We make small household appliances and want to add a robot vacuum cleaner for flats with hard floors and short carpet. We have our own injection moulding presses and circuit board line.

1. Volume is 100,000 a year. We have no plastics welding, and final assembly is by hand with screwdrivers.
2. It must pass under furniture with 85 mm clear. It must pass between chair legs 380 mm apart and turn on the spot there; only soft parts may touch the legs.
3. Mass is 3 kg at most, since owners carry it between rooms.
4. It must run 1.3 hours on a hard floor at middle suction.
5. The fan must reach 1,500 Pa at full suction, and exhaust air must pass an EPA11 filter.
6. It must hold 0.2 kg of dirt, and the dirt must stay in when the bin is carried to the waste.
7. It must travel at 0.25 m/s, cross 15 mm door sills, and climb 25% ramps with a full bin without tipping.
8. It must sweep dirt from along skirting boards.
9. It must sense a touch anywhere on its front half before the body itself strikes. It must not drive off a stair, and it must stop when lifted.
10. It must use our existing dock: two contacts 78 mm apart that press on the underside behind the nose, 19 V at 0.6 A, with a 38 kHz infrared beacon. The same supply has a 5.5 by 2.1 mm plug for charging without the dock.
11. It must clean in straight rows and obey a phone, an infrared remote control and keys on top.
12. The owner must be able to clear hair and empty the bin without tools, and change the battery with a screwdriver.
13. The top must not scratch when wiped or when it rubs under furniture.

**Design reasoning**

**What the gaps and sills decide**

I plan with 2.6 kg, or 2.8 kg with a full bin. The chair legs settle the plan shape. A square nose would give a wider mouth. On a 330 mm body, though, its corner would lie about 238 mm from the wheels' midpoint, so turning would need 476 mm. A round body of 330 mm turns in about 343 mm, because the axles sit 6.6 mm behind its centre. I take the round one, with two driven wheels and a caster ahead.

The sill wants large wheels and the furniture wants a low lid. A 65 mm tyre needs 1.3 mm of air, a 1.8 mm arch, 0.4 mm of gap and 7.5 mm of lid, which makes 76 mm. A 50 mm tyre would save height but meet a 15 mm sill at 66 degrees instead of 57. I keep 65 mm.

The flat underside rides 10 mm above the floor and the roller guard 8.5 mm, so a 15 mm sill lifts the belly. Rigid wheels would then hang free. I put each wheel on an arm that swings 30.7 degrees, which is 27.5 mm at the wheel. A tension spring pushes each wheel down with 7.6 N, below the 8.6 N that I take as its least load, so the arm rests on its stop in normal running. The caster's roller has a radius of only 13 mm and can't climb 15 mm. Its fork therefore carries a sloping skid that starts 15 mm up.

**Keeping a full bin from tipping it**

The front half has to sense touches, so I let the bin come out at the rear, where dirt loads the side that tips on a ramp. I put the battery ahead of the axles to balance it. The scratch-proof top becomes a 4 mm toughened glass disc of 448 g, set 27 mm forward of centre. With a full bin I estimate the mass centre at 13.4 mm ahead of the axles and 45 mm high, so it tips at 13.4/45 = 30%. With the glass centred, it would tip at about 20%. Acrylic foam tape holds the glass and takes up the 0.4 mm by which the shell outgrows it over 40 K.

**Wheel drive**

On a 25% ramp each wheel needs 27.5 N × 0.24 / 2 × 32.5 mm = 0.11 N m. On the edge of a sill it needs about 12 N × 27.4 mm = 0.33 N m. Four spur stages give 3 × 3 × 3 × 2.5 = 67.5:1. At 0.25 m/s the wheel turns at 74 rpm and the motor at about 5,000, within its 6,000 rpm. The drive is rated at 0.16 N m, with 0.35 at the current limit. At that limit the last tooth carries 0.35 N m / 12 mm = 29 N. I use module 0.8 there, 3.8 mm wide, and nylon against acetal; the other stages are module 0.5.

The motor lies on the arm's pivot axis, so its leads move by less than 6 mm when the arm swings. The arm halves are glass-filled nylon, for stiff gear centres. As we can't weld, the halves lap against dust and take three screws. The axle is cold-heading steel in two sintered bushes, with the hub moulded onto its knurl and the tyre moulded over the hub.

**Roller, brushes and air**

The roller turns in a mouth 156 mm wide. A motor parallel to it drives through a belt and one gear stage, 2.5 × 2.71 = 6.8:1, so 1,200 rpm asks 8,100 of a 9,500 rpm motor. The drive end runs in a ball bearing. The far end runs in a bush in a loose block, which lifts out with the roller once the guard's two latches are released. Side brushes, geared 40.5:1, reach about 7 mm beyond the bumper on each side. They snap onto a square, and a felt washer behind each holds hair back from the gearbox.

The fan can sit in the chassis or in the bin. In the chassis it would need a second air joint to a bin that is pulled out every day. I put it in the bin, beside the dust, so the inlet is the only air joint between bin and robot, and the exhaust leaves straight through the rear wall. The price is a four-pole spring-pin connector and a smaller dust room, about 0.4 litre. A rubber flap behind the inlet holds the dirt in. A sponge and the EPA11 filter lie above the dirt, under a lid that pulls off.

**Touch, stairs and dock**

The bumper is one half ring that slides back 4 mm and works two sprung levers. Each lever's paddle cuts an infrared gate after 1.3 mm. Microswitches would do, but they add their own force to a light touch. V-shaped guide slots turn a sideways blow into a backward stroke. In front, the shell stands 7.7 mm behind the bumper's face. At the sides the rear body is only 2 mm inside it, which leaves little stroke to spare.

Three sensors look down, one at the nose and one by each wheel. The nose sensor is at least 23 mm ahead of the caster's contact, which is 0.09 s at full speed. A dropped wheel presses a microswitch that halts the drives. Three infrared boards behind the bumper's window see obstacles and the beacon.

**Energy and wiring**

I count 18 W at middle suction: blower 9, roller 3.6, wheels 1.8, side brushes 1.2, logic 1.5 and converters 0.9. I plan for 20 W. Three 2.0 Ah cells in series hold 21.6 Wh, and nine tenths of that lasts 0.97 h. Four hold 28.8 Wh and last 1.3 h. The charger gives 0.5 A at up to 16.8 V, or 8.4 W of the 11.4 W that the dock supplies.

The main board lies over the battery well, with sockets along its edges. It carries the processor, the radio and a gyroscope chip that also senses tilt. Leads run over the wheel housings. The four to the top shell lie in loops, so it can be plugged in before it is closed.

**Making and assembling it**

At this volume nearly every structural piece is moulded: ABS for shells and covers, with walls mostly of 1.8 to 2.5 mm. Drafts are mostly 0.6 to 1 degree, and 3 degrees where the mould halves shut on each other. Most seals and the flap are cut from sheet.

Charging pads, cliff sensors and caster go onto the chassis first, then the wheel covers. Arms, housings, gearboxes and roller drive then go in from the lid side. Bumper, main board, bin and top shell follow, the shell with eight screws. Battery, roller, guard and brushes go in last. The battery door has two screws.

**Check against the brief**

The model that follows doesn't have drive wheels that come off by hand, a blower that holds 1,500 Pa as the pack drains, or cells with a reserve for ageing. The trials of ramp, sill, caster and top hold up its release.

1. Volume: whether our presses and benches can make 100,000 a year has to be worked out from cycle times. Assembly: met without welding, and with screwdrivers alone in final assembly. The jack's nut needs a spanner, clips and charging pads need pliers, and seals, windows and sensor boards are glued. Those jobs all fall on the bare chassis or inside units, so they are done on benches ahead of final assembly, which adds cost.
2. Size: met. It is 76 mm high for the 85 mm gap, 330 mm across the bumper, and turns within 343 mm between legs 380 mm apart; the bristles reach further and may touch.
3. Mass: not shown yet. I plan 2.6 kg, or 2.8 kg with a full bin, against 3 kg; the pieces' masses have to be added up.
4. Running time: not assured. A new battery gives 1.4 h at 18 W but barely 1.3 h at 20 W, and an aged one falls short. The draw has to be measured, and cells of more than 2.0 Ah chosen to cover ageing. With every motor at its rated load it draws 42 W and lasts only about 0.6 h.
5. Suction: met at the blower only while the pack gives at least 14.4 V, at which it is rated at 1,500 Pa. As the pack drains it drops below that, so we need a blower that reaches 1,500 Pa at the pack's lowest voltage; the pressure left at the mouth is to be tested. The filter is EPA11.
6. Dirt: 0.2 kg of sand or grit fits, but light fluff will fill 0.4 litre well before that. The flap's hold is to be tested.
7. Speed: met, 0.25 m/s at about 5,000 of the motor's 6,000 rpm. Ramp: to be tested, since 30% is an estimate. A hard start uphill on 25% uses up the margin at 9.81 × 0.97 × (0.298 − 0.25) = 0.46 m/s², so on slopes the control starts it at no more than 0.2 m/s², and brakes it no harder when backing down, which tips it the same way. Sill: to be tested, since 0.33 of 0.35 N m leaves little over and tyre grip decides. Friction alone would need tan 57° = 1.5, more than rubber reliably gives, so the tread's 1.5 mm grooves must hook over the edge; whether they are wide and deep enough is to be found by trial. If not, the tread needs coarser blocks. Spare torque would take a higher current limit, with motor and gears recalculated for it.
8. Skirting: the brushes reach it; pick-up is to be tested.
9. Touch: met head-on, where the gate trips at 1.3 mm of a 4 mm stroke; a blow near the bumper's ends is to be tested, and the rear body set further back if it strikes first. Stairs: to be tested, above all on dark floors; nothing looks down at the rear, so it may reverse only over floor that it has just crossed. Lifting: met by the wheel switches, which trip at the end of the wheels' 27.5 mm drop.
10. Dock: the pads are 78 mm apart and the jack fits; finding the beacon is to be tested.
11. Rows and control: hardware provided, to be tested.
12. Service: met for roller, side brushes, bin and battery. With a clip inside, the caster would stay in and its hair would have to be picked out in place. Its stem therefore carries a rubber ring, 4.6 mm across, that snaps through a 4.15 mm hole and pulls out by hand. Hair winds onto the axle too, so the roller's 3 mm axle snaps out of 2.85 mm throats in the fork, which is slit so that they can spread; both holds are to be tested. Missed at the drive wheels, which are clipped in from inside, so hair there has to be picked out in place. They would need a new axle joint, still to be worked out, that carries the drive and comes off by hand: will the buyer accept picking there?
13. Top: met over the glass. The ABS rim round it and the polycarbonate keys can scratch if left bare, so both get a hard coat before assembly, an added process whose wear is to be tested.

Two weak spots remain. The wheel arch clears the lid by only 0.4 mm, so a hard press on the top may touch it; the lid's sag has to be calculated, and ribs added beside the arch if it is more. There is no brake either: on a ramp the parked robot relies on gear friction and shorted motor leads. It could roll to a stair and fall, so it turns across the slope before it stops, guided by the tilt sensor on the main board; its hold with the power off is to be tested, and a brake added if it creeps.

design.py (build123d, millimetres) builds the pieces and their assembly, and ends with product, the parts list, where each made piece names the folder of its shop programs. Its other words: bodies: what moves as one, the first standing still; joins: how the copies of a body hold; joints: a tree, each at 0 in the pose drawn; stops: copies that meet at the end of a range; couples: gears, screws, belts and cables; followers: pushed along until they touch; springs: their two ends; cables: drawn only; order: each copy with the way it comes from, and how far; show: about six seconds of the product at work; limbs: a latch, tab or flap that bends as part of its piece; yearly: how many are made in a year; spec: the ratings, loads, sizes and flows of such a product; drives: what moves each axis; tools: tool points with their payload. Part 1 of 4:

FILE: design.py
"""Robot vacuum cleaner, 330 x 76. It lies on its back: the lid at z = 0, the underside at z = 66, the nose toward +y."""
from functools import cache
from math import acos, asin, atan2, cos, degrees, hypot, pi, radians, sin, sqrt, tan

from build123d import *


ADD, CUT, KEEP, ASIDE = Mode.ADD, Mode.SUBTRACT, Mode.INTERSECT, Mode.PRIVATE
SIDES = (1, -1)  # the sides marked R and L


def polar(r, angle, about=(0, 0)):
    return about[0] + r * cos(radians(angle)), about[1] + r * sin(radians(angle))


def bearing(a, b):
    return degrees(atan2(b[1] - a[1], b[0] - a[0]))


def both(*points):
    return [(side * x, y) for x, y in points for side in SIDES]


# Mouldings
WALL, PLATE, THIN = 2.5, 2, 1.8
DRAFT, LEAST_DRAFT, SHUT_OFF = 1, 0.6, 3  # the last where cavity and core shut on each other
COVE_R, ROOT_R = 1, 0.5  # in the corners between walls, and at the roots of ribs and bosses
PLAY, SEAM, LEAD_IN = 0.2, 0.25, 0.3
GATE_RELIEF, GATE_WELL = 0.4, 0.5  # room for the vestige of a gate: across from it, or under its face
PILOT, BOSS_D, CLEAR_D, SINK_D = 1.75, 5, 2.4, 4.4  # for 2.2 thread-forming screws
BIG_PILOT, BIG_BOSS_D, BIG_CLEAR_D = 2.3, 6, 3.3  # for 2.9 thread-forming screws

# Body
BODY_R, NOSE_R, FLAT_R = 163, 150, 139
BELLY_Z, PARTING_Z, RIM_Z, SIDE_Z = 66, 55, 50, 12
CHAMFER_ANGLE, RAMP_ANGLE, RAMP_Y, RAMP_R = 22, 10, -50, 153
SHOULDER = [(149, -17.5), (160.3, -23.5)]
SHELL_SCREWS = both((60, 115), (65, 32), (143, -31), (115, -89))
WELL_D, WELL_Z = 10.8, 30
SPEAKER, GRILLE_R, GRILLE_D, SPEAKER_Z = (126, -56.5), 8, 3, 57
PANEL_ANGLE, PANEL_R, SWITCH_Z, JACK_Z = -25, BODY_R - 0.6, 41, 24
DOOR_X, DOOR_Y, DOOR_SCREWS, DOOR_TAB_X = 49.5, 50, both((24.5, 95)), 44.5
BATTERY, BATTERY_Y, BATTERY_Z = (70, 37, 37), 72, 26.5  # four 18650 cells
PLUG_AT, PLUG_Z, PLUG_SIZE = (43.4, 65), 37, (6, 11)  # the battery's socket
PAD_AT, PAD_SIZE, PAD_T, PAD_LIFT = (39, 120.5), (18, 14), 0.4, 1
CLIFFS = [((0, 150.5), 0), ((147.5, 37.5), -73), ((-147.5, 37.5), 73)]
PAD_RAMP_ANGLE = 15
LABEL_Y, LABEL_SIZE, LABEL_DEPTH = 24, (66, 27), 0.2
CLIFF_SIZE, CLIFF_Z, CLIFF_SEAT_Z = (26, 7), 57.5, 47
CLIFF_CELL, CLIFF_LIP, PRISM_T, PRISM_ANGLE = (8, 4.8), 0.8, 1, 18

# Top shell
EDGE_R, BROW_R, SKIRT_Z = 6, 157.3, 36  # behind the bumper the shell stands back by more than the bumper's stroke
TRIM_AT, TRIM_R, TRIM_T, TRIM_GAP, TAPE_T, TAPE_W = (0, 27), 120, 4, 1, 1, 32  # with a full bin the robot tips back only on a slope of 30 %
CEILING_Z = TRIM_T + TAPE_T + WALL
BUTTONS, BUTTON_D, BUTTON_TRAVEL, REMOTE_AT, REMOTE_D = both((15, 128)), 14, 0.25, (0, 128), 12
KEY_BOARD, KEY_BOARD_Z, KEY_SCREWS, KEY_SOCKET_X, KEY_SOCKET_Y = (66, 18), 13, both((28, 128)), -13, 5
EYES, EYE_R, EYE_Z = (50, 90, 130), 151, 25
EYE_LAMP_X, EYE_BAFFLE_X, EYE_CELL_X, BEACON_X = -9.5, -5.5, -1.5, 7.5
SENSOR_BOARD, SENSOR_PEG_X, SENSOR_CELL_X = (28, 9, 1), 11, 5.5
MAIN_BOARD, MAIN_BOARD_Y, MAIN_BOARD_Z, BOARD_T = (104, 76), 74, 20.5, 1.6
MAIN_SCREWS = both((34, 56), (34, 88))
MAIN_PILOT_DEPTH = 5.4  # blind, so the battery's well stays closed
FRONT_SOCKETS = {"pads": 43, "right gate": 33, "front eye": 24, "front cliff": -25, "left gate": -33, "keys": -43}  # x along the main board's edge
REAR_SOCKETS = {"speaker": 41, "jack": 33, "fan": 22, "switch": 9, "battery": -11, "roller": -25}
SIDE_SOCKETS = {"eye": 96, "brush": 86, "cliff": 77, "drop": 69, "wheel": 56}  # y along either side

# Bumper
BUMPER_R, BUMPER_END, BUMPER_Z, BUMPER_PARTING_Z, BUMPER_TRAVEL = 165, -5, (1, 55.2), 48, 4
BUMPER_WALL, BUMPER_TAPER, BUMPER_SWAY = 3, 0.45, 2.5
STRIP_R, STRIP_T, STRIP_SCREW_R = 154.5, 2.2, 161
STRIP_SCREWS = both(*[polar(STRIP_SCREW_R, a) for a in (1, 26.5, 51.5, 82)])
WINDOW_X, WINDOW_Z = 122, (19, 31)
GUIDE_POST, LEDGES = (48.5, 135), ((4, 159), (60, 158.1), (76, 157.8))  # ledges: angle and reach
LEVER_PIVOT, LEVER_NOSE, LEVER_NOSE_D, LEVER_Z = (80, 121), polar(158.5, 69.5), 7, (39.5, 42.5)
LEVER_SEAT, GATE_AT, GATE_ANGLE, GATE_Z = (60, 141), (30.9, 135.5), -21, 56.5
LEVER_SPRING_Y, LEVER_HUB_Z = 123.5, 47.5
PADDLE_L, PADDLE_GAP = 6, 1.8  # the paddle cuts the gate's beam after 1.3 of the bumper's stroke
PADDLE = polar(PADDLE_GAP + PADDLE_L / 2, GATE_ANGLE + 90, GATE_AT)

# Caster
CASTER_AT, CASTER_WELL_D, CASTER_WELL_Z = (0, 119), 47, 43.5
BALL_D, BALL_W, BALL_Z, TRAIL = 26, 20, 63, 8
FORK_R, COWL_H, COWL_ANGLE = 20.5, 17, 30
STEM_D, STEM_BOSS_Z, CHEEK_HOLE, CHEEK_THROAT = 4, 35, 3.25, 2.85

# Gears: module, teeth and profile shift
PINION, WHEEL_36, PINION_OUT, WHEEL_OUT = (0.5, 12, 0.3), (0.5, 36, -0.3), (0.8, 12, 0.3), (0.8, 30, -0.3)
BRUSH_GEAR, ROLLER_PINION, ROLLER_GEAR = (0.5, 54, -0.3), (0.5, 14, 0.3), (0.5, 38, -0.3)
BACKLASH, PIN_SEAT, GEAR_BORE = 0.1, 1.98, 2.1  # for 2 mm pins
WHEEL_W, PINION_W, LAYER, CLUSTER_GATE = 2.4, 2.9, 2.7, (3.5, 0)


def centres(a, b):
    return a[0] * (a[1] + b[1]) / 2


# Drive wheels
PIVOT_Y, PIVOT_Z, ARM_X = 46, 48, 116.5
STAGE = centres(PINION, WHEEL_36)
ARM_L = 3 * STAGE + centres(PINION_OUT, WHEEL_OUT)
ARM_DROP, ARM_SWING = 25.8, 30.7
TYRE_D, TYRE_W, TYRE_X, RIM_D, TREADS, TREAD_DEPTH = 65, 18, 97.5, 56, 36, 1.5
ARM_W, ARM_SPLIT, ARM_FLOOR, ARM_WALL = 16.3, 7, 2.2, 1.7
ARM_ROOT_D, ARM_WAIST, ARM_END_D = 25.6, 23, 30.6
ARM_SCREWS = [(37, -13.5), (37, 13.5), (18, 12.8)]
FIRST_LAYER = 2.5
SLEEVE_D, TRUNNION_D, SADDLE_X = 27.4, 8, (113.2, 116.2)
AXLE_D, AXLE_AF, AXLE_ENDS, AXLE_KNURL, BUSH_Z = 3.96, 3.4, (-15.8, 14.2), (-13, -7.6), (-7, 4)
GROOVE_D, HUB_GROOVE, CLIP_GROOVE = 3.2, (-14.6, -13.6), (8.1, 8.75)  # the second for a DIN 6799 3.2 clip
HOOK_L, HOOK_W, HOOK_LEAN, HOOK_T = 36, 6, 15, 2.6  # the arm's spring lever
EYELET_D, EYELET_HOLE, EYELET_LEAD, EYELET_T = 4.4, 2, 1.5, 2.4  # for the spring's hooks
ROOF_Z, ANCHOR_Y, DROP_SWITCH = 24.5, -17.2, (127.5, 29.2)
WHEEL_ROOM = [(96, -40.5, 2), (118, -40.5, 2), (118, -24), (132.5, -24), (135.5, -20), (135.5, 55), (131, 61.4), (77, 61.4, 3), (77, 31, 2), (96, 31)]
SLOT_END_Y = -39.7  # clears the tyre by 1.7 in the middle of the arm's swing
WHEEL_SLOT = [(96.5, SLOT_END_Y, 2), (117.5, SLOT_END_Y, 2), (117.5, -20.5), (135.3, -20.5, 3), (135.3, 43), (116.2, 43), (116.2, 32), (96.5, 32)]
COVER_X, COVER_Y = 74, (20.5, 64)
COVER_SCREWS = [(79, 27), (90.5, 60.5), (135.6, 56.5)]
LUG_D, LUG_Z = 7.4, 59  # the outer screw stands on the chamfer, so the cover has a level lug for it
HOUSING_SCREWS, SPIGOT_D, SPIGOT_H, SPIGOT_DRAFT = [(109, -47), (89, 25), (141.5, 5)], 4.7, 1.2, 20

# Side brushes
BRUSH_AT, BRUSH_ANGLES, BRUSH_R = (100, 87), (118, 73), 73
DISH_D, DISH_DEPTH, DISH_TILT, DISH_SEAT_Z = 52, 3.5, 7, 60.5
HUB_D, HUB_Z, HUB_H, BRUSH_ARM_R, BRUSH_RISE = 21, 61.6, 7, 23.5, 11.5
TUFT_ROOT, TUFT_R, TUFT_Z = (3.4, 2), 14, 1.8
SIDE_CASE_Z, SIDE_MOTOR, SIDE_CASE_D, SIDE_CASE_H, SIDE_FLOOR = 55.5, (34, 0), 33.4, 12.7, 2
SIDE_PIN_2 = polar(centres(PINION, BRUSH_GEAR), 17)
_span = hypot(SIDE_MOTOR[0] - SIDE_PIN_2[0], SIDE_PIN_2[1])
SIDE_PIN_1 = polar(STAGE, bearing(SIDE_PIN_2, SIDE_MOTOR) - degrees(acos(_span / 2 / STAGE)), SIDE_PIN_2)
SIDE_EARS = [(25, 20), (25, -20)]
BRUSH_SQUARE, BRUSH_CATCH = 4, 2.4

# Roller
ROLLER_AT, ROLLER_R, CORE_D, CORE_L = (1, -19, 58.6), 18.2, 18, 144  # the bristles reach 0.5 into the floor
TWIST, BLADE_ANGLE, TUFTS, TUFT_PITCH, TUFT_D = 80, -5, 31, 4.5, 2.2
CORE_BORE, TUFT_DEPTH, BLADE_R, ANCHORS, ANCHOR_L = 9.4, 3, 17.2, 13, 2.7  # the blades just clear the floor
MOUTH_X, MOUTH_Y = (-77, 79), (-37.7, -1)
GUARD_X, GUARD_Y, GUARD_Z = (-81.7, 93.7), (-51.6, 5.2), 67.5
GUARD_SCREWS = [(ROLLER_AT[0] + x, -42.5) for x in (-66, -22, 22, 66)]
LATCH_X, GUARD_TAB_X = (ROLLER_AT[0] - 44, ROLLER_AT[0] + 44), (-50, 52)
TRAY_X, TRAY_REAR_Y, DECK_Z, TROUGH_R = -79.5, -51, 54, 18.8
NECK_D, TRAY_EAR_T = 15.6, 4.4
TRAY_SCREWS = [(-25, 12), (75, 12), (-88, -44)]
DUCT_X, DUCT_Z, DUCT_SEAT = 32, (40, 54), 0.9
BLOCK_X, BLOCK_SIZE, ROLLER_SQUARE, DOG_AF, DOG_Z, DOG_CREST = 79.5, (12, 9), 4.4, 8, -9.8, (-6.3, -7.9)
DRIVE_X, DRIVE_H, DRIVE_WALL, DRIVE_END_D = -82, 10.3, 1.5, 24
BELT_PITCH, BELT_TEETH, BELT_W, BELT_Z, BELT_SPAN, PULLEYS = 2, 55, 4, 5.8, 25.86, (40, 16)  # 2 mm round-tooth belt
PULLEY_AT = polar(centres(ROLLER_PINION, ROLLER_GEAR), 70)
BELT_ANGLE, BELT_SETTING = 32, 0.4
ROLLER_MOTOR = polar(BELT_SPAN, BELT_ANGLE, PULLEY_AT)
DRIVE_EARS, DRIVE_LID_EAR = [(-17, 17), (24.5, 6.6)], (9.5, 33)

# Bin
BIN_Y, BIN_SEAM_Z, BIN_TRAVEL = -53, 28, 130
BIN_SIDE = [(99, BIN_Y), (101, -95), (121, -123.5)]
BAY_GAP, RAIL_T, RAIL = 0.3, 2.4, [(98, -56), (104, -56, 1.5), (104, -94), (110.5, -103), (110.5, -108), (98, -108)]
BIN_DOOR_X, BIN_FRONT_Y, HINGE, HINGE_D, KNUCKLE_X = 84.5, -57.5, (-55.5, 63), 5, (51, 63.5)
JOURNAL_D, KNUCKLE_THROAT = 2.8, 2.5
DIMPLE_AT, DIMPLE_D, SHOULDER_POCKET = (5, -103), 5, (86, 96, -57.3, -54.6)
BIN_MOUTH_X, BIN_MOUTH_Z = (-78, 36), (20, 55)
RECESS_X, RECESS_Y, RECESS_Z, STUD_AT = 28.5, -141, 56, (0, -152)
RELEASE_X, RELEASE_Z, RELEASE_TRAVEL, RELEASE_LEG = 17, (14, 32), 4, 14
RELEASE_WINDOW_X = 17.7  # at the seam, where it is widest
BIN_SCREWS = both((91.5, -68), (103, -114), (38, -149))
PARTITION = [(42, -55), (42, -62, 6), (18, -80, 20), (18, -165)]
FILTER_X, FILTER_Y, FILTER_Z, FILTER_T, SPONGE_T = (-80.2, 13), (-132.5, -87.3), 23, 10, 3
LID_END_X, LID_T, LID_LAP, LID_SKIRT_Z, STRIP_FOAM_T, STRIP_FOAM_GAP = 40, 1.6, 1.5, 19, 2, 1.4
FAN_AT, FAN_D, FAN_Z, FAN_ANGLE, FAN_EARS = (60, -98), 60, (32, 56), -58.5, [polar(34.5, 105), polar(34.5, 195)]
FAN_OUTLET, FAN_OUTLET_R, FAN_LAND_R = (40, 20), BODY_R - 5.8, BODY_R - 3.9
CONTACT_X, CONTACT_SIZE, CONTACT_PITCH, CONTACT_SEAT = 90.2, (4.4, 15), 3.2, (6.4, 16)


def belly_z(x, y):
    """Height of the underside at a point."""
    chamfer_drop = (hypot(x, y) - FLAT_R) * tan(radians(CHAMFER_ANGLE))
    ramp_drop = (hypot(x, y - RAMP_Y) - RAMP_R) * tan(radians(RAMP_ANGLE))
    return BELLY_Z - max(0, chamfer_drop, ramp_drop)


# ---------------------------------------------------------------- sketches and features

def outline(points):
    """A polygon; a third number rounds that corner."""
    with BuildSketch() as sketch:
        turning = sum(a[0] * b[1] - a[1] * b[0] for a, b in zip(points, [*points[1:], points[0]]))
        Polygon(*[p[:2] for p in (points if turning > 0 else points[::-1])], align=None)
        for x, y, r in (p for p in points if len(p) > 2):
            fillet(sketch.vertices().sort_by_distance((x, y, 0))[0], r)
    return sketch.sketch


def rect(x0, x1, y0, y1, r=0):
    return outline([(x, y, r) if r else (x, y) for x, y in ((x0, y0), (x1, y0), (x1, y1), (x0, y1))])


def oblong(w, h, r=0, at=(0, 0), angle=0):
    return Pos(*at) * Rot(Z=angle) * rect(-w / 2, w / 2, -h / 2, h / 2, r)


def discs(d, *places):
    with BuildSketch() as sketch:
        with Locations(*(places or [(0, 0)])):
            Circle(d / 2)
    return sketch.sketch


def slot(a, b, width):
    with BuildSketch() as sketch:
        with Locations(((a[0] + b[0]) / 2, (a[1] + b[1]) / 2)):
            SlotCenterToCenter(hypot(b[0] - a[0], b[1] - a[1]), width, rotation=bearing(a, b))
    return sketch.sketch


def hexagon(across_flats):
    return outline([polar(across_flats / sqrt(3), 60 * k) for k in range(6)])


def grown(profile, by):
    with BuildSketch() as sketch:
        add(profile)
        offset(amount=by, kind=Kind.INTERSECTION)
    return sketch.sketch


def rounded(profile, radius):
    """The profile with all its corners rounded."""
    face = profile.face()
    edges = face.outer_wire().order_edges()
    kinks = [a @ 1 for a, b in zip(edges, [*edges[1:], edges[0]]) if (a % 1).get_angle(b % 0) > 1]
    return face.fillet_2d(radius, [face.vertices().sort_by_distance(kink)[0] for kink in kinks])


def drafted(profile, z0, z1, draft=DRAFT, on=Plane.XY):
    """The profile has its size at z0 and narrows toward z1."""
    solids = []
    for face in profile.faces():
        face = face if face.normal_at().Z > 0 else -face
        solid = extrude(face, abs(z1 - z0), mode=ASIDE).solid()
        if draft:
            solid = solid.draft([f for f in solid.faces() if abs(f.normal_at().Z) < 0.5], Plane.XY, draft)
        solids.append((solid if z1 > z0 else solid.mirror(Plane.XY)).moved(on.offset(z0).location))
    return solids[0] if len(solids) == 1 else Part(solids)


def pad(profile, z0, z1, draft=DRAFT, on=Plane.XY):
    add(drafted(profile, z0, z1, draft, on))


def pocket(profile, z0, z1, draft=DRAFT, on=Plane.XY):
    add(drafted(profile, z0, z1, draft, on), mode=CUT)


def bore(d, places, z0, z1, on=Plane.XY):
    pocket(discs(d, *places), z0, z1, 0, on)


def ring(outer, inner, z0, z1, draft=DRAFT):
    """A wall between two profiles, with its root at z0; the inner one has its size at z1."""
    return drafted(outer, z0, z1, draft) - drafted(inner, z1, z0, draft)


def turned(points, at=(0, 0)):
    """A solid of revolution from (radius, z) points."""
    return revolve((Plane.XZ * outline(points)).faces(), Axis.Z, mode=ASIDE).moved(Pos(*at))


def seat(d, at, mouth, floor, draft=0):
    """A hole with a lead-in at its mouth."""
    way, r = 1 if floor > mouth else -1, d / 2
    foot = r - (abs(floor - mouth) - LEAD_IN) * tan(radians(draft))
    add(turned([(0, mouth), (r + LEAD_IN, mouth), (r, mouth + way * LEAD_IN), (foot, floor), (0, floor)], at), mode=CUT)


def corners(shape, inside=True, where=lambda middle: True):
    """The edges at which a shape turns by over 30 degrees, inward or outward, and whose middle lies where asked."""
    seen, sharp = {}, []
    for face in shape.faces():
        for edge in face.edges():
            middle = edge @ 0.5
            normal = face.normal_at(middle)
            if edge in seen and normal.cross(edge % 0.5).dot(seen[edge]) * (1 if inside else -1) > 0.5 and where(middle):
                sharp.append(edge)
            seen[edge] = normal
    return sharp


def cove(part, radius, where=lambda middle: True):
    """Rounds the inside corners of the part as far as it is built."""
    fillet(corners(part.part, True, where), radius)


def eased(room, radius, where=lambda middle: True):
    """A room with its edges rounded, so that the walls round it meet in coves."""
    return room.solid().fillet(radius, corners(room, False, where))


def level(*heights):
    return lambda middle: any(abs(middle.Z - z) < 0.01 for z in heights)


def well(profile, mouth, floor, radius=COVE_R, draft=LEAST_DRAFT):
    """The room in a pocket, with a cove round its floor."""
    return eased(drafted(profile, mouth, floor, draft), radius, level(floor))


def near(reach, *places):
    return lambda middle: any(hypot(middle.X - x, middle.Y - y) < reach for x, y in places)


def pair(shape):
    return [shape, shape.mirror(Plane.YZ)]


def countersinks(places, on=Plane.XY):
    """Holes for 2.2 countersunk screws, each from the (x, y, z) of its head's face."""
    depth = (SINK_D - CLEAR_D) / 2
    hole = turned([(0, 3), (SINK_D / 2, 3), (SINK_D / 2, -0.1), (CLEAR_D / 2, -0.1 - depth), (CLEAR_D / 2, -3), (0, -3)])
    add([hole.moved(on.location * Pos(*p)) for p in places], mode=CUT)


def sunk(places):
    return [(x, y, BELLY_Z if belly_z(x, y) == BELLY_Z else LUG_Z + 2.2) for x, y in places]


def radial(angle, z):
    """The plane that faces outward at an angle round the body."""
    return Plane((0, 0, z), x_dir=(*polar(1, angle + 90), 0), z_dir=(*polar(1, angle), 0))


def opposite(piece, plane=Plane.YZ):
    with BuildPart() as part:
        add(piece)
        mirror(about=plane, mode=Mode.REPLACE)
    return part.part


ALONG_X = Plane.YZ  # sketches in y and z
ALONG_MINUS_Y = Plane.XZ  # sketches in x and z; its heights are -y


@cache
def belly(inset=0):
    """All that lies within the underside: a flat, a chamfer round it, and a ramp under the nose."""
    top, far = BELLY_Z - inset, 240
    with BuildPart() as part:
        add(turned([(0, -5), (180, -5), (180, top - (180 - FLAT_R) * tan(radians(CHAMFER_ANGLE))), (FLAT_R, top), (0, top)]), rotation=(0, 0, 90))
        slope = tan(radians(RAMP_ANGLE))
        ramp = turned([(0, -9), (far, -9), (far, top - (far - RAMP_R) * slope), (RAMP_R - 20, top + 20 * slope), (0, top + 20 * slope)])
        add(ramp.moved(Pos(0, RAMP_Y) * Rot(Z=-90)), mode=KEEP)
    return part.part


def dish(inset=0):
    """The ball that hollows a side brush's dish."""
    r = (DISH_D ** 2 / 4 + DISH_DEPTH ** 2) / (2 * DISH_DEPTH)
    lean = Rot(Z=bearing((0, RAMP_Y), BRUSH_AT)) * Rot(Y=DISH_TILT)
    ball = Solid.make_sphere(r + inset, Plane.YZ).moved(Pos(0, 0, r - DISH_DEPTH))
    return ball.moved(Pos(*BRUSH_AT, belly_z(*BRUSH_AT)) * lean)


@cache
def gear(kind):
    """Involute teeth at 20 degrees, the first along +x."""
    m, z, shift = kind
    base, root, tip = m * z / 2 * cos(radians(20)), m * (z / 2 - 1.25 + shift), m * (z / 2 + 1 + shift)
    involute = lambda a: tan(a) - a
    thickness = m * (pi / 2 + 2 * shift * tan(radians(20)) - BACKLASH)
    half = lambda r: degrees(thickness / (m * z) + involute(radians(20)) - involute(acos(base / max(r, base))))
    foot = max(base, root)
    edges = []
    for a in (360 * k / z for k in range(z)):
        for way in (-1, 1):
            edges.append(Edge.make_three_point_arc(*[polar(r, a + way * half(r)) for r in (foot, (foot + tip) / 2, tip)]))
            if foot > root:
                edges.append(Edge.make_line(polar(root, a + way * half(foot)), polar(foot, a + way * half(foot))))
        edges.append(Edge.make_line(polar(tip, a - half(tip)), polar(tip, a + half(tip))))
        edges.append(Edge.make_line(polar(root, a + half(foot)), polar(root, a + 360 / z - half(foot))))
    return Face(Wire(edges))


def meshed(angle, a, kind_a, b, kind_b):
    """The angle at which a gear at b meshes with one that stands at a, turned by angle."""
    way = bearing(a, b)
    return way + 180 - (180 - (way - angle) * kind_a[1]) / kind_b[1]


# ---------------------------------------------------------------- chassis

def bin_plan(gap=0):
    """The bin's front and flanks, drawn on past the rim."""
    right = [(x + gap, y + (gap + 0.6 if gap and k == 0 else 0)) for k, (x, y) in enumerate(BIN_SIDE)] + [(BIN_SIDE[-1][0] + gap, -175)]
    return outline(right + [(-x, y) for x, y in right[::-1]])


def rear_plan(inset=0):
    """All that lies behind the bumper's ends."""
    (x0, y0), (x1, y1) = SHOULDER
    right = [(x0 - 20, y0), (x0, y0), (2 * x1 - x0, 2 * y1 - y0), (2 * x1 - x0, -170)]
    rear = outline(right + [(-x, y) for x, y in right[::-1]])
    return grown(rear, -inset) if inset else rear


@cache
def chassis_plan(inset=0):
    bay = bin_plan(BAY_GAP)
    with BuildSketch() as sketch:
        Circle(BODY_R - inset)
        add(rear_plan(inset), mode=KEEP)
        Circle(hypot(*SHOULDER[0]) - inset)
        add(discs(41 - 2 * inset, *both(BRUSH_AT)))
        add(grown(bay, inset) if inset else bay, mode=CUT)
    return sketch.sketch


def cover_plan(gap=0):
    (y0, y1), x = COVER_Y, COVER_X
    return outline([(x - gap, y0 - gap, 9), (100, y0 - gap), (100, 35), (120, 35), (120, 43 - gap), (155, 43 - gap), (155, y1 + gap), (x - gap, y1 + gap, 9)])


def door_plan(gap=0):
    return rect(-DOOR_X - gap, DOOR_X + gap, DOOR_Y - gap, 110, 2) & discs(2 * (RAMP_R - 1 + gap), (0, RAMP_Y))


def battery_plan(gap=0):
    return oblong(BATTERY[0] + 6 + 2 * gap, BATTERY[1] + 2 + 2 * gap, 2 + gap, (0, BATTERY_Y))


def plug_plan(gap=0):
    return rect(30 - gap, PLUG_AT[0] + 3.9 + gap, PLUG_AT[1] - 7.6 - gap, PLUG_AT[1] + 17.5 + gap, 1 + gap)


def cliff_plan(gap=0):
    return Sketch([oblong(CLIFF_SIZE[0] + 2 * gap, CLIFF_SIZE[1] + 2 * gap, 2 + gap, at, angle) for at, angle in CLIFFS])


def pad_plane(side):
    x, y = PAD_AT
    return Plane(Pos(side * x, y, belly_z(x, y) + PAD_LIFT) * Rot(X=-RAMP_ANGLE))


def pad_ramp():
    """Leads a sill over the frame and the edge of a charging pad."""
    y, foot = PAD_SIZE[1] / 2 + 0.3, -2.4
    wedge = outline([(y, foot), (y, PAD_T), (y + 1, PAD_T), (y + 1 + (PAD_T - foot) / tan(radians(PAD_RAMP_ANGLE)), foot)])
    return drafted(wedge, -20, 20, 0, ALONG_X) & drafted(oblong(PAD_SIZE[0] + 7, 60), foot - 0.5, 1, 12)


def side_place(side):
    """A side gearbox: +z from its floor toward its motor, +x inboard."""
    return Plane((side * BRUSH_AT[0], BRUSH_AT[1], SIDE_CASE_Z), x_dir=(-side, 0, 0), z_dir=(0, 0, -1)).location


SIDE_SCREWS = both(*[(BRUSH_AT[0] - x, BRUSH_AT[1] + y) for x, y in SIDE_EARS])
SIDE_EAR_Z = SIDE_CASE_Z - SIDE_CASE_H + PLATE
BUMP_SLOT = rect(DRIVE_X - DRIVE_H - DRIVE_WALL - 0.4, DRIVE_X + 2, ROLLER_AT[1] - 11.3, ROLLER_AT[1] + 11.3, 1)
RIB_Z, LEDGE_T = 56, PLATE + 2.2
CROSS_RIB = [(-62, 26), (-60, 22), (60, 22), (62, 26)]
FLOOR_RIBS = [((20, 22.3), (20, 51)), ((46, 22.3), (46, 45)), ((104, -76), (141, -76)), ((24, 108), (54, 108)), ((66, 113), (84, 109))]
GUSSETS = [((136.5, -8), (148, -8)), ((119, -32), (137, -32)), ((121, -92), (129, -97)), ((149, -34), (157, -37))]
TOP = BELLY_Z + 3  # features that grow from the floor start here and are trimmed to the underside


def rooted(profile, z, floor=WALL, draft=LEAST_DRAFT):
    """Ribs, bosses or wells from the chassis's floor to a height, each filleted to a foot that lies just within the floor."""
    feet = [drafted(face, TOP, z, draft) + (drafted(grown(face, 2 * ROOT_R), TOP, RIM_Z, 0) - belly(floor - 0.02)) for face in profile.faces()]
    return Part([foot.solid().fillet(ROOT_R, corners(foot)) for foot in feet])


@cache
def make_chassis():
    gx, gy = GUIDE_POST
    with BuildPart() as part:
        # tray with a low rim under the bumper, tall rear quarters, and the bin's bay
        pad(chassis_plan(), PARTING_Z, TOP, LEAST_DRAFT)
        pad(chassis_plan(), PARTING_Z, SIDE_Z, LEAST_DRAFT)
        add(eased(drafted(chassis_plan(2.3), SIDE_Z - 1, TOP, LEAST_DRAFT) & belly(WALL), COVE_R, lambda p: p.Z > SIDE_Z), mode=CUT)
        pocket(rect(-170, 170, SHOULDER[0][1] - 0.3, 170), SIDE_Z - 1, RIM_Z)
        pocket(rect(-111, 111, -111, -40), SIDE_Z - 1, BIN_SEAM_Z + PLAY)

        # thicker floor under the recesses and dishes
        ledges = pair(drafted(cover_plan(WALL) & discs(2 * NOSE_R - 2), TOP, RIM_Z)) + [drafted(door_plan(THIN), TOP, RIM_Z)]
        add([ledge - belly(LEDGE_T) for ledge in ledges])
        add(pair(dish(WALL) & drafted(discs(DISH_D + 6, BRUSH_AT) & chassis_plan(1), TOP, RIM_Z)))

        # wells and collars
        room = outline(WHEEL_ROOM)
        add(pair(ring(grown(room, THIN + 0.2), room, TOP, PIVOT_Z, LEAST_DRAFT)))
        add(rooted(battery_plan(PLATE), BATTERY_Z - PLATE, LEDGE_T))
        add(rooted(plug_plan(THIN), PLUG_Z - PLATE, LEDGE_T))
        add(rooted(discs(CASTER_WELL_D + 2 * 2.3, CASTER_AT), CASTER_WELL_Z - WALL, draft=DRAFT))
        pad(oblong(26, 5, 0, (0, 94.5)), TOP, CASTER_WELL_Z - 1)
        add(pair(rooted(discs(WELL_D + 4.2, *SHELL_SCREWS[::2]), WELL_Z - 2.2)))
        add(rooted(discs(31.6, SPEAKER), SPEAKER_Z - 2.5, draft=DRAFT) - drafted(discs(25, SPEAKER), SPEAKER_Z - 2.5, TOP))
        bore(28.2, [SPEAKER], SPEAKER_Z - 3, SPEAKER_Z)

        # floor ribs
        add(rooted(Sketch() + [slot(a, b, 1.7) for a, b in zip(CROSS_RIB, CROSS_RIB[1:])], RIB_Z))
        for a, b in FLOOR_RIBS:
            add(pair(rooted(slot(a, b, 1.7), RIB_Z)))
        add(pair(drafted(Sketch([slot(a, b, 1.7) for a, b in GUSSETS]), TOP, RIB_Z, LEAST_DRAFT)))

        # bosses and posts
        for places, z in ((both(*HOUSING_SCREWS), PIVOT_Z), (both(*COVER_SCREWS[:2]) + DOOR_SCREWS, 54.8), (TRAY_SCREWS, DECK_Z + PLATE), (SIDE_SCREWS, SIDE_EAR_Z)):
            add(rooted(discs(BOSS_D + 0.2, *places), z))
        pad(discs(SPIGOT_D, *both(*HOUSING_SCREWS)), PIVOT_Z, PIVOT_Z - SPIGOT_H, SPIGOT_DRAFT)  # cones that locate the wheel housings
        lug_x, lug_y = COVER_SCREWS[2]
        pad(discs(BOSS_D - 0.2, *both((lug_x, lug_y))), TOP, LUG_Z - 7.5, LEAST_DRAFT)
        add(pair(drafted(rect(lug_x - 2.5, lug_x + 6, lug_y - 5.5, lug_y + 5.5) & discs(2 * NOSE_R - 1.6), TOP, LUG_Z - THIN, LEAST_DRAFT)))
        pad(discs(BOSS_D, *MAIN_SCREWS), BATTERY_Z - 1, MAIN_BOARD_Z)
        pad(discs(STEM_D + 4.4, CASTER_AT), CASTER_WELL_Z - 1, STEM_BOSS_Z)
        for at, width, shoulder, top in ((GUIDE_POST, 14, BUMPER_PARTING_Z + PLAY, BUMPER_PARTING_Z - PLATE - PLAY), (LEVER_PIVOT, 8.5, LEVER_HUB_Z + 0.1, LEVER_Z[0] - 0.1)):
            pad(discs(BOSS_D, *both(at)), TOP, top, LEAST_DRAFT)
            add(pair(drafted(oblong(width, 1.8, 0, at), TOP, shoulder, LEAST_DRAFT)))
        add(pair(drafted(slot((gx, gy - 7), (gx, gy - 1), THIN), TOP, BUMPER_PARTING_Z + PLAY, LEAST_DRAFT)))
        add(pair(drafted(slot(LEVER_PIVOT, polar(NOSE_R - 1.8, bearing((0, 0), LEVER_PIVOT)), 3), TOP, RIM_Z + 1, LEAST_DRAFT)))  # webs from the levers' posts to the rim
        abutment = drafted(rect(LEVER_SEAT[0] - 4.8, LEVER_SEAT[0] + 4.8, LEVER_SPRING_Y - 2.2, LEVER_SPRING_Y + 3), TOP, 37, LEAST_DRAFT)
        add(pair(abutment - drafted(rect(LEVER_SEAT[0] - 3, LEVER_SEAT[0] + 3, LEVER_SPRING_Y, LEVER_SPRING_Y + 5), 36, TOP + 1, LEAST_DRAFT)))
        add(pair(drafted(oblong(15, 9, 1, GATE_AT, GATE_ANGLE), TOP, GATE_Z - 3)))
        add(belly(), mode=KEEP)

        # ledges that take a knock or a lift from the bumper
        for angle, reach in LEDGES:
            add(pair(drafted(slot(polar(NOSE_R - 0.8, angle), polar(reach - 1.1, angle), 2.2), PARTING_Z, BUMPER_PARTING_Z + PLAY)))

        # frames that stand out of the underside
        pad(cliff_plan(1.4), PARTING_Z, CLIFF_Z)
        pad(cliff_plan(1.4), PARTING_Z, CLIFF_SEAT_Z)
        for side in SIDES:
            pad(oblong(PAD_SIZE[0] + 6.5, PAD_SIZE[1] + 5, 3), -2.6, 0, 12, pad_plane(side))
            pad(oblong(PAD_SIZE[0] + 2, 9), -2, -4, 12, pad_plane(side))
            add(pad_ramp().moved(pad_plane(side).location))

        # recesses and wells, from outside
        add([drafted(plan, TOP, RIM_Z) - belly(PLATE) for plan in (*pair(cover_plan(SEAM)), door_plan(SEAM))], mode=CUT)
        bore(LUG_D + 2 * SEAM, both((lug_x, lug_y)), LUG_Z, TOP)
        pocket(oblong(*LABEL_SIZE, 1.5, (0, LABEL_Y)), BELLY_Z, BELLY_Z - LABEL_DEPTH, 0)
        add(pair(dish() & drafted(discs(DISH_D + 12, BRUSH_AT), TOP, RIM_Z)), mode=CUT)
        pad(discs(15.4, *both(BRUSH_AT)), DISH_SEAT_Z - 2.4, DISH_SEAT_Z)
        add(well(battery_plan(), TOP, BATTERY_Z), mode=CUT)
        add(well(plug_plan(), TOP, PLUG_Z, ROOT_R), mode=CUT)
        add(well(discs(CASTER_WELL_D, CASTER_AT), TOP, CASTER_WELL_Z, draft=DRAFT), mode=CUT)
        add([well(discs(WELL_D, at), TOP, WELL_Z) for at in SHELL_SCREWS], mode=CUT)

        # openings
        motor_hatch = outline([(77.4, 31.4, 2), (135, 31.4), (135, 52.5), (130.5, 55), (130.5, 60.9), (95, 60.9), (94, 57.3), (87, 57.3), (86, 60.9), (77.4, 60.9, 3)])
        for plan in (outline(WHEEL_SLOT), motor_hatch):
            add(pair(drafted(plan, 57, TOP, LEAST_DRAFT)), mode=CUT)
        pocket(rect(GUARD_X[0] - 0.6, GUARD_X[1] + 0.6, BIN_Y - 2, GUARD_Y[1] + 0.6), BIN_SEAM_Z - 1, TOP, LEAST_DRAFT)
        pocket(BUMP_SLOT, 62, TOP)
        add(pair(drafted(rect(DOOR_TAB_X - 3.5, DOOR_TAB_X + 3.5, DOOR_Y - 4, DOOR_Y + 5), 58, BELLY_Z - PLATE + 0.1)), mode=CUT)  # for the door's tabs
        add(pair(drafted(discs(TRUNNION_D + 2 * PLAY, (PIVOT_Y, PIVOT_Z)), 134, 140, 0, ALONG_X)), mode=CUT)
        pocket(cliff_plan(), CLIFF_SEAT_Z, TOP, LEAST_DRAFT)
        add(pair(drafted(oblong(12 + PLAY, 6 + PLAY, 0, GATE_AT, GATE_ANGLE), GATE_Z - 3, GATE_Z, 0)), mode=CUT)
        add(pair(drafted(Sketch([oblong(1.4, 6.5, 0, (PAD_AT[0] + way * (PAD_SIZE[0] / 2 - 0.5), PAD_AT[1] - 0.35)) for way in SIDES]), 55, TOP, LEAST_DRAFT)), mode=CUT)
        bore(GRILLE_D, [SPEAKER] + [polar(GRILLE_R, 45 * k, SPEAKER) for k in range(8)], 58, TOP)
        bore(11.4, both(BRUSH_AT), RIM_Z, TOP)
        pocket(oblong(PLUG_SIZE[0] + PLAY, PLUG_SIZE[1] + PLAY, 0, PLUG_AT), PLUG_Z - PLATE, PLUG_Z, 0)
        seat(STEM_D + 0.15, CASTER_AT, CASTER_WELL_Z, STEM_BOSS_Z)
        pocket(discs(STEM_D + 0.6, CASTER_AT), STEM_BOSS_Z, STEM_BOSS_Z + 0.4, 45)  # leads the stem's ring back in when the caster is pulled out
        bore(BIG_CLEAR_D, SHELL_SCREWS, WELL_Z - 3, WELL_Z)

        # pilot holes
        bore(PILOT, both(*COVER_SCREWS[:2]) + DOOR_SCREWS, 55.8, TOP)
        bore(PILOT, both((lug_x, lug_y)), LUG_Z - 6.5, TOP)
        bore(PILOT, both(*HOUSING_SCREWS), PIVOT_Z - SPIGOT_H, PIVOT_Z + 9)
        bore(PILOT, TRAY_SCREWS, DECK_Z, BELLY_Z - PLATE)
        bore(PILOT, SIDE_SCREWS, SIDE_EAR_Z, SIDE_EAR_Z + 14)
        bore(PILOT, MAIN_SCREWS, MAIN_BOARD_Z, MAIN_BOARD_Z + MAIN_PILOT_DEPTH)
        bore(PILOT, both(GUIDE_POST), 45, 57)
        bore(PILOT, both(LEVER_PIVOT), 39, 57)

        # seats for the power switch and the charging jack
        for z, seat_plan, hole in ((SWITCH_Z, oblong(16, 11.5, 1), oblong(13.5, 8.5)), (JACK_Z, discs(11), discs(8.2))):
            pocket(seat_plan, BODY_R + 1, PANEL_R, 0, radial(PANEL_ANGLE, z))
            pocket(hole, BODY_R, BODY_R - 4, 0, radial(PANEL_ANGLE, z))
    return part.part


@cache
def make_wheel_cover_right():
    with BuildPart() as part:
        pad(cover_plan() & discs(2 * NOSE_R - 0.3), RIM_Z, TOP, 0)
        add(belly(), mode=KEEP)
        add(belly(PLATE), mode=CUT)
        add(drafted(discs(LUG_D, COVER_SCREWS[2]) & discs(2 * NOSE_R - 0.3), LUG_Z, TOP, 0) & belly(PLATE / 2))
        pad(rect(*SADDLE_X, 32.6, 60), BELLY_Z - 1, 55)  # the arm's lower saddle
        bore(SLEEVE_D + 2 * PLAY, [(PIVOT_Y, PIVOT_Z)], SADDLE_X[0] - 1, SADDLE_X[1] + 1, ALONG_X)
        pocket(outline(WHEEL_SLOT), RIM_Z, TOP, 0)
        add(dish(), mode=CUT)
        countersinks(sunk(COVER_SCREWS))
    return part.part


def make_wheel_cover_left():
    return opposite(make_wheel_cover_right())


def make_battery_door():
    under = BELLY_Z - PLATE
    with BuildPart() as part:
        pad(door_plan() - discs(CASTER_WELL_D, CASTER_AT), under, BELLY_Z)
        for x in (DOOR_TAB_X, -DOOR_TAB_X):  # tabs
            pad(rect(x - 3, x + 3, DOOR_Y + 0.3, DOOR_Y + 2.8), under, under - 1.7)
            pad(rect(x - 2.8, x + 2.8, DOOR_Y - 1.8, DOOR_Y + 2), under, under - 1.6)
        for way in SIDES:  # ribs that keep the battery from sliding
            pad(oblong(1.4, 30, 0, (way * (BATTERY[0] / 2 + 1.2), BATTERY_Y)), under, under - 3)
        countersinks(sunk(DOOR_SCREWS))
    return part.part


PAD_LEG_W, PAD_GRIP, PAD_TAB, PAD_BEND = 5, 4, 3, 0.4


def make_charging_pad(tabs_bent=True):
    """The face lies on z = 0; two legs pass the floor and are bent in behind it."""
    x, t, r = PAD_SIZE[0] / 2, PAD_T, PAD_BEND
    outer, inner = [(x + t / 2, t, r + t)], [(x - t / 2, 0, r)]
    if tabs_bent:
        outer += [(x + t / 2, -PAD_GRIP - t, r + t), (x - PAD_TAB, -PAD_GRIP - t)]
        inner += [(x - t / 2, -PAD_GRIP, r), (x - PAD_TAB, -PAD_GRIP)]
    else:
        end = -(PAD_GRIP + t / 2 + PAD_TAB - (2 - pi / 2) * (r + t / 2))
        outer, inner = outer + [(x + t / 2, end)], inner + [(x - t / 2, end)]
    right = outer + inner[::-1]
    section = right + [(-p[0], *p[1:]) for p in right[::-1]]
    with BuildPart() as part:
        pad(outline(section), -PAD_LEG_W / 2, PAD_LEG_W / 2, 0, ALONG_MINUS_Y)
        face = oblong(*PAD_SIZE, 1) - Sketch([oblong(3, PAD_LEG_W + 1.2, 0, (way * (x + 0.4), 0)) for way in SIDES])
        pad(face, 0, t, 0)
    return part.part


WINDOW_SEAT_Z = CLIFF_Z - CLIFF_SEAT_Z - CLIFF_LIP


def make_cliff_housing():
    """Two chambers with an opaque wall between lamp and receiver; the flange's seat is z = 0."""
    w, h = CLIFF_SIZE
    top = CLIFF_Z - CLIFF_SEAT_Z
    with BuildPart() as part:
        pad(oblong(w - PLAY, h - PLAY, 2), 0, top, LEAST_DRAFT)
        pad(oblong(w + 2, h + 2, 2), 0, -1.5)
        pad(discs(1.85, *both((SENSOR_PEG_X, 0))), -1.5, -4, 0)
        pocket(Sketch([oblong(*CLIFF_CELL, 1, at) for at in both((SENSOR_CELL_X, 0))]), -1.5, WINDOW_SEAT_Z)
        pocket(Sketch([oblong(CLIFF_CELL[0] - 1.2, CLIFF_CELL[1] - 1.1, 0.6, at) for at in both((SENSOR_CELL_X, 0))]), WINDOW_SEAT_Z, top)
    return part.part


def make_cliff_window():
    """Shuts a chamber against dust. It is a prism, thick toward -x, that bends the beam 10 degrees toward the other chamber."""
    w, h = (size - 0.46 for size in CLIFF_CELL)
    slope = tan(radians(PRISM_ANGLE))
    with BuildPart() as part:
        pad(oblong(w, h, 0.8), 0, -4, LEAST_DRAFT)
        add(drafted(outline([(-w, 1), (w / 2 + 1, 1), (w / 2 + 1, slope - PRISM_T), (-w, -PRISM_T - 1.5 * w * slope)]), -h, h, 0, ALONG_MINUS_Y), mode=KEEP)
    return part.part


# ---------------------------------------------------------------- top shell

SHELL_Z = SIDE_Z - 0.3


def shell_form(inset):
    """The shell's outside, or the room within it: as wide as the body at the rear, set back behind the bumper."""
    def cup(radius):
        r, taper = radius - inset, 0.2
        return turned([(0, inset), (r - taper, inset, EDGE_R - inset), (r, SHELL_Z), (0, SHELL_Z)]).rotate(Axis.Z, 90)
    return cup(BROW_R) + (cup(BODY_R) & drafted(rear_plan(inset), SHELL_Z + 1, -1, LEAST_DRAFT))


def trim_plan(gap=0):
    return discs(2 * (TRIM_R + gap), TRIM_AT)


@cache
def make_top_shell():
    root, inner = WALL - 0.3, BROW_R - WALL
    with BuildPart() as part:
        add(shell_form(0))
        add(shell_form(WALL), mode=CUT)
        skirt = turned([(inner, SHELL_Z), (BROW_R, SHELL_Z), (BROW_R - 0.25, SKIRT_Z), (inner + 0.25, SKIRT_Z)]).rotate(Axis.Z, -90)
        add(skirt & drafted(rect(-170, 170, SHOULDER[0][1] + 2, 170), SHELL_Z - 1, SKIRT_Z + 1))
        for angle in EYES:
            pocket(Rot(Z=angle) * rect(EYE_R, BODY_R, -SENSOR_BOARD[0] / 2, SENSOR_BOARD[0] / 2), SKIRT_Z, WINDOW_Z[0])
        pad(trim_plan(TRIM_GAP + WALL), root, CEILING_Z)
        bay = ring(bin_plan(BAY_GAP + 2.4), bin_plan(BAY_GAP), root, BIN_SEAM_Z - RAIL_T - PLAY, LEAST_DRAFT)
        add(bay & drafted(rect(-110.6, 110.6, -110.6, 0), root - 0.5, BIN_SEAM_Z) - drafted(rect(-95, 95, -60, 0), BIN_SEAM_Z, root - 1))
        for x in (-70, -30, 30, 70):  # runners over the bin
            pad(rect(x - 0.8, x + 0.8, -sqrt(148 ** 2 - x ** 2), BIN_Y), root, SIDE_Z - 0.4)
        for y in (-48, -10, 22):  # cross ribs
            pad(rect(-92, 92, y - 0.7, y + 0.7), root, CEILING_Z + 3)
        pad(discs(BIG_BOSS_D + 0.2, *SHELL_SCREWS), root, WELL_Z - 2.2, LEAST_DRAFT)
        pad(discs(BOSS_D, *KEY_SCREWS), root, KEY_BOARD_Z)
        pad(discs(3, *both((DROP_SWITCH[0] + 4.5, DROP_SWITCH[1] + 0.5))), root, ROOF_Z - 5.8)  # posts that keep the wheel-drop switches on their pegs
        w, h, t = SENSOR_BOARD
        for angle in EYES:  # slotted posts for the obstacle sensors
            for way in SIDES:
                pad(Rot(Z=angle - 90) * oblong(3.6, 4.4, 0, (way * (w / 2 + 0.4), EYE_R - t / 2 - 1)), root, EYE_Z + h / 2, LEAST_DRAFT)
            pocket(Rot(Z=angle - 90) * oblong(w + PLAY, t + 0.15, 0, (0, EYE_R - t / 2 - 1)), EYE_Z + h / 2, EYE_Z - h / 2, 0)
            pad(Rot(Z=angle) * rect(EYE_R + 0.4, inner + 1.5, EYE_BAFFLE_X - THIN / 2, EYE_BAFFLE_X + THIN / 2), root, EYE_Z + h / 2, LEAST_DRAFT)  # keeps the lamp's light from the receivers
        cove(part, ROOT_R, level(WALL, CEILING_Z))
        add(well(trim_plan(TRIM_GAP), 0, TRIM_T + TAPE_T, COVE_R, DRAFT), mode=CUT)
        bore(BIG_PILOT, SHELL_SCREWS, WELL_Z, CEILING_Z)
        bore(PILOT, KEY_SCREWS, KEY_BOARD_Z, CEILING_Z)
        bore(BUTTON_D + 2 * PLAY, BUTTONS, 0, CEILING_Z)
        bore(REMOTE_D, [REMOTE_AT], 0, CEILING_Z)  # for the remote control's receiver
    return part.part


def make_trim_plate():
    """Clear glass, printed black on its back except over the remote control's receiver."""
    with BuildPart() as part:
        pad(trim_plan(), TRIM_T, 0, 0)
        bore(BUTTON_D + 2 * TRIM_GAP, BUTTONS, 0, TRIM_T)
    return part.part


def make_trim_tape():
    """Double-sided acrylic foam: it takes up in shear the 0.4 by which the shell outgrows the glass in 40 K."""
    return frame(trim_plan(-1), trim_plan(-1 - TAPE_W) + slot(*BUTTONS, BUTTON_D + 4), TAPE_T)


TACT_H = 5  # tactile switch 6 x 6 x 5


def make_button():
    """A clear cap that also guides the lamp's light."""
    with BuildPart() as part:
        add(turned([(0, 0.2), (BUTTON_D / 2 - 0.1, 0.2, 0.6), (BUTTON_D / 2, CEILING_Z + 0.35), (BUTTON_D / 2 + 1.5, CEILING_Z + 0.35), (BUTTON_D / 2 + 1.5, CEILING_Z + 1.5),
                    (BUTTON_D / 2 - 1.4, CEILING_Z + 1.5), (BUTTON_D / 2 - 1.5, 1.8), (1.6, 1.8), (1.5, KEY_BOARD_Z - TACT_H), (0, KEY_BOARD_Z - TACT_H)]))
    return part.part


def board(size, thickness, holes, hole_d):
    with BuildPart() as part:
        pad(oblong(*size, 1), 0, thickness, 0)
        bore(hole_d, holes, 0, thickness)
    return part.part


MAIN_HOLES = [(x, y - MAIN_BOARD_Y) for x, y in MAIN_SCREWS]
KEY_HOLES = [(x, 0) for x, _ in KEY_SCREWS]
SENSOR_HOLES = both((SENSOR_PEG_X, 0))


def make_main_board():
    return board(MAIN_BOARD, BOARD_T, MAIN_HOLES, CLEAR_D)


def make_button_board():
    return board(KEY_BOARD, BOARD_T, KEY_HOLES, CLEAR_D)


def make_sensor_board():
    return board(SENSOR_BOARD[:2], SENSOR_BOARD[2], SENSOR_HOLES, 2)


def make_obstacle_board():
    with BuildPart() as part:
        pad(oblong(*SENSOR_BOARD[:2], 1), 0, SENSOR_BOARD[2], 0)
    return part.part

# ---------------------------------------------------------------- bumper

def bumper_span(inset=0):
    """From one end of the bumper round the nose to the other; the ends are cut on a slant."""
    x, y = polar(BUMPER_R, BUMPER_END)
    right = [(x - 30, y + 9 + inset), (x + 10, y - 3 + inset), (x + 10, 180)]
    return outline(right + [(-x, y) for x, y in right[::-1]])


def bumper_wall():
    z0, z1, mid, r, t = *BUMPER_Z, BUMPER_PARTING_Z, BUMPER_R, BUMPER_WALL
    return turned([(r, mid), (r - 0.1, z1), (r - t + 0.1, z1), (r - t, mid), (r - t + BUMPER_TAPER, z0), (r - BUMPER_TAPER, z0, 1.4)]).rotate(Axis.Z, -90)


def window_plan(gap=0):
    return rect(-WINDOW_X - gap, WINDOW_X + gap, WINDOW_Z[0] - gap, WINDOW_Z[1] + gap, 3)


def guide_slot():
    """A V that centres the bumper on its post, and turns a blow from the side into a stroke backward."""
    (x, y), u = GUIDE_POST, BUMPER_SWAY
    with BuildSketch() as sketch:
        add(outline([(x, y), (x + u, y + u), (x + u, y + BUMPER_TRAVEL), (x - u, y + BUMPER_TRAVEL), (x - u, y + u)]))
        offset(amount=(BOSS_D - 0.1) / 2)
    return sketch.sketch


@cache
def make_bumper():
    (z0, z1), mid, (gx, gy) = BUMPER_Z, BUMPER_PARTING_Z, GUIDE_POST
    with BuildPart() as part:
        add(bumper_wall())
        add(drafted(bumper_span(), mid, z0) + drafted(bumper_span(), mid, z1), mode=KEEP)
        pad(discs(BOSS_D - 0.2, *STRIP_SCREWS), mid, z1)
        arm = outline([(gx - 4, gy - 5, 3), (gx + 4, gy - 5, 3), (gx + 7.5, gy + 1, 3), (gx + 7.5, 170), (gx - 7.5, 170), (gx - 7.5, gy + 1, 3)])
        arm = (arm & discs(2 * BUMPER_R - 3)) - guide_slot()
        add(pair(drafted(arm, mid, mid - PLATE, 0)))  # slotted guide arms
        x, y = polar(LEDGES[0][1], LEDGES[0][0])
        add(pair(drafted(rect(x - 5, 170, y - 3, y + 3 + BUMPER_TRAVEL, 1.5) & discs(2 * BUMPER_R - 3), mid, mid - PLATE, 0)))  # lips over the rearmost ledges
        bore(PILOT, STRIP_SCREWS, z1, mid)
        pocket(window_plan(), -170, -100, LEAST_DRAFT, ALONG_MINUS_Y)
    return part.part


def make_bumper_window():
    (z0, z1), r = WINDOW_Z, BUMPER_R
    with BuildPart() as part:
        add(turned([(r - 0.4, z0 - 1), (r - 0.4, z1 + 1), (r - 2.6, z1 + 1), (r - 2.6, z0 - 1)]).rotate(Axis.Z, -90))
        add(drafted(window_plan(-0.1), -170, -100, LEAST_DRAFT, ALONG_MINUS_Y), mode=KEEP)
    return part.part


def make_bumper_strip():
    z0, z1 = BUMPER_Z[1], BUMPER_Z[1] + STRIP_T
    with BuildPart() as part:
        add(turned([(STRIP_R, z0), (BUMPER_R - 0.1, z0), (BUMPER_R - 0.2, z1, 1.5), (STRIP_R + 0.1, z1)]).rotate(Axis.Z, -90))
        add(drafted(bumper_span(), z0, z1), mode=KEEP)
        for (x, y), angle in CLIFFS:  # room to pass the cliff sensors
            pocket(Pos(x, y) * Rot(Z=angle) * outline([(-25, -1), (25, -1), (18, 9.3 if x == 0 else 8.4, 3), (-18, 9.3 if x == 0 else 8.4, 3)]), z0, z1, 0)
        pocket(discs(DISH_D - 3, *both(BRUSH_AT)), z0, z1, 0)
        countersinks([(x, y, z1) for x, y in STRIP_SCREWS])
    return part.part


@cache
def make_bumper_lever_right():
    (z0, z1), (sx, sy), (px, py) = LEVER_Z, LEVER_SEAT, PADDLE
    mid = (z0 + z1) / 2
    with BuildPart() as part:
        knee = (sx + 7, sy + 2)  # stands back from the bumper, which touches only the nose
        for plan in (discs(9.5, LEVER_PIVOT), slot(LEVER_PIVOT, knee, 4), slot(knee, (sx - 6, sy + 2), 4), slot((sx - 6, sy + 2.5), PADDLE, 4.6), discs(PADDLE_L + 1.5, PADDLE),
                     slot((sx - 4, sy + 3), LEVER_NOSE, 5), discs(LEVER_NOSE_D, LEVER_NOSE)):
            pad(plan, z1, z0, 0)
        pad(rect(sx - 1.6, sx + 1.6, sy - 3.5, sy + 1), mid + 1, mid - 1, 0)  # tongue in the spring
        pad(oblong(1.6, PADDLE_L, 0, PADDLE, GATE_ANGLE), z1, GATE_Z - 5)
        pad(discs(8.5, LEVER_PIVOT), z1, LEVER_HUB_Z)
        post = BOSS_D - 2 * (TOP - LEVER_HUB_Z) * tan(radians(LEAST_DRAFT))
        seat(post + 0.15, LEVER_PIVOT, LEVER_HUB_Z, z0, LEAST_DRAFT)
    return part.part


def make_bumper_lever_left():
    return opposite(make_bumper_lever_right())


# ---------------------------------------------------------------- caster

FORK_Z, FORK_HUB, CHEEK_T = CASTER_WELL_Z + 0.3, 5.7, 2.6


def cowl(inset):
    """The skid ahead of the roller that lifts the nose over a sill, or the room within it."""
    r, z, foot = FORK_R - inset, COWL_H - 0.6 * inset, 0.6 - inset
    dome = turned([(0, foot), (r, foot), (r - 0.3, z, 5 - inset), (0, z + (r - 0.3) * tan(radians(COWL_ANGLE)))])
    x, y = TRAIL - BALL_D / 2 - 0.8 - inset, BALL_W / 2 + 1.1 + inset
    return dome & drafted(rect(-30, 3 - inset, -30, 30) - rect(x, 10, -y, y, COVE_R + inset), foot, 32, LEAST_DRAFT)


def make_caster_fork():
    """z = 0 is its thrust face; the roller trails toward +x."""
    axle = BALL_Z - FORK_Z
    with BuildPart() as part:
        add(turned([(0, 0), (5, 0), (5.2, 0.6), (FORK_R, 0.6), (FORK_R - 0.1, 2.8), (4.2, 2.8), (4, FORK_HUB), (0, FORK_HUB)]))
        cheek = outline([(TRAIL - 15, 2), (TRAIL + 7.5, 2), (TRAIL + 4.3, axle + 4.3, 3.5), (TRAIL - 3.4, axle + 4.3, 3.5)])
        for way in SIDES:
            y = way * (BALL_W / 2 + 0.3 + CHEEK_T / 2)
            add(drafted(cheek, -y - 3, -y + 3, 0, ALONG_MINUS_Y) & drafted(oblong(60, CHEEK_T, 0, (0, y)), 2, 30, LEAST_DRAFT))
        cove(part, ROOT_R, lambda p: p.Z > 2 and abs(p.X - TRAIL) < BALL_D / 2 and p.X < TRAIL)
        add(cowl(0))
        add(eased(cowl(PLATE), COVE_R, lambda p: p.Z > 0), mode=CUT)
        seat(STEM_D - 0.05, (0, 0), FORK_HUB, 0)
        bore(CHEEK_HOLE, [(TRAIL, axle)], -20, 20, ALONG_MINUS_Y)
        u = CHEEK_THROAT / 2  # the roller's axle snaps in and out; a slit below it lets the throat spread
        throat = outline([(TRAIL - u, axle), (TRAIL + u, axle), (TRAIL + u, axle + 2.5), (TRAIL + u + 1, axle + 5), (TRAIL - u - 1, axle + 5), (TRAIL - u, axle + 2.5)])
        pocket(throat + slot((TRAIL, axle), (TRAIL, 7), 1), -20, 20, 0, ALONG_MINUS_Y)
    return part.part


def make_caster_half():
    r, w, t = BALL_D / 2, BALL_W / 2, 1.8
    with BuildPart() as part:
        Sphere(r)
        add(drafted(discs(2 * r + 2), 0, w, 0), mode=KEEP)
        add(Solid.make_sphere(r - t) & drafted(discs(2 * r), 0, w - t, 0), mode=CUT)
        pad(discs(6.6), w - 1, 0)
        bore(2.95, [(0, 0)], 0, w)
    return part.part


STEM_GROOVE, STEM_NECK = FORK_Z + FORK_HUB - STEM_BOSS_Z - 0.25, 2.6


def make_stem_ring():
    """Rubber ring in the stem's groove, which snaps through the chassis's boss; z = 0 is its middle."""
    r = STEM_NECK / 2
    return revolved([(r, -0.5, 0.45), (r + 1, -0.5, 0.45), (r + 1, 0.5, 0.45), (r, 0.5, 0.45)])


def make_caster_stem():
    r, g, neck = STEM_D / 2, STEM_GROOVE, STEM_NECK / 2
    with BuildPart() as part:  # knurled under the head, and grooved for the rubber ring
        add(turned([(0, 1.2), (3, 1.2, 0.3), (3, 0), (r, 0), (r, -g), (neck, -g), (neck, -g - 1.3), (r, -g - 1.3), (r, -g - 2.1), (r - 0.3, -g - 2.4), (0, -g - 2.4)]))
    return part.part


# ---------------------------------------------------------------- gears

def make_pinion():
    with BuildPart() as part:
        pad(gear(PINION), 0, PINION_W, 0)
        bore(1.92, [(0, 0)], 0, PINION_W)  # on the motor's knurl
    return part.part


def cluster(small, width):
    with BuildPart() as part:
        pad(gear(WHEEL_36), 0, WHEEL_W, 0)
        pad(gear(small), WHEEL_W, WHEEL_W + width, 0)
        bore(GEAR_BORE, [(0, 0)], 0, WHEEL_W + width)
        pocket(discs(2.6, CLUSTER_GATE), 0, GATE_WELL, 30)  # sinks the gate under the running face
    return part.part


def make_cluster_gear():
    return cluster(PINION, PINION_W)


LAST_PINION_W, OUT_GEAR_Z = 4.1, (10.6, 14.4)


def make_last_cluster_gear():
    return cluster(PINION_OUT, LAST_PINION_W)
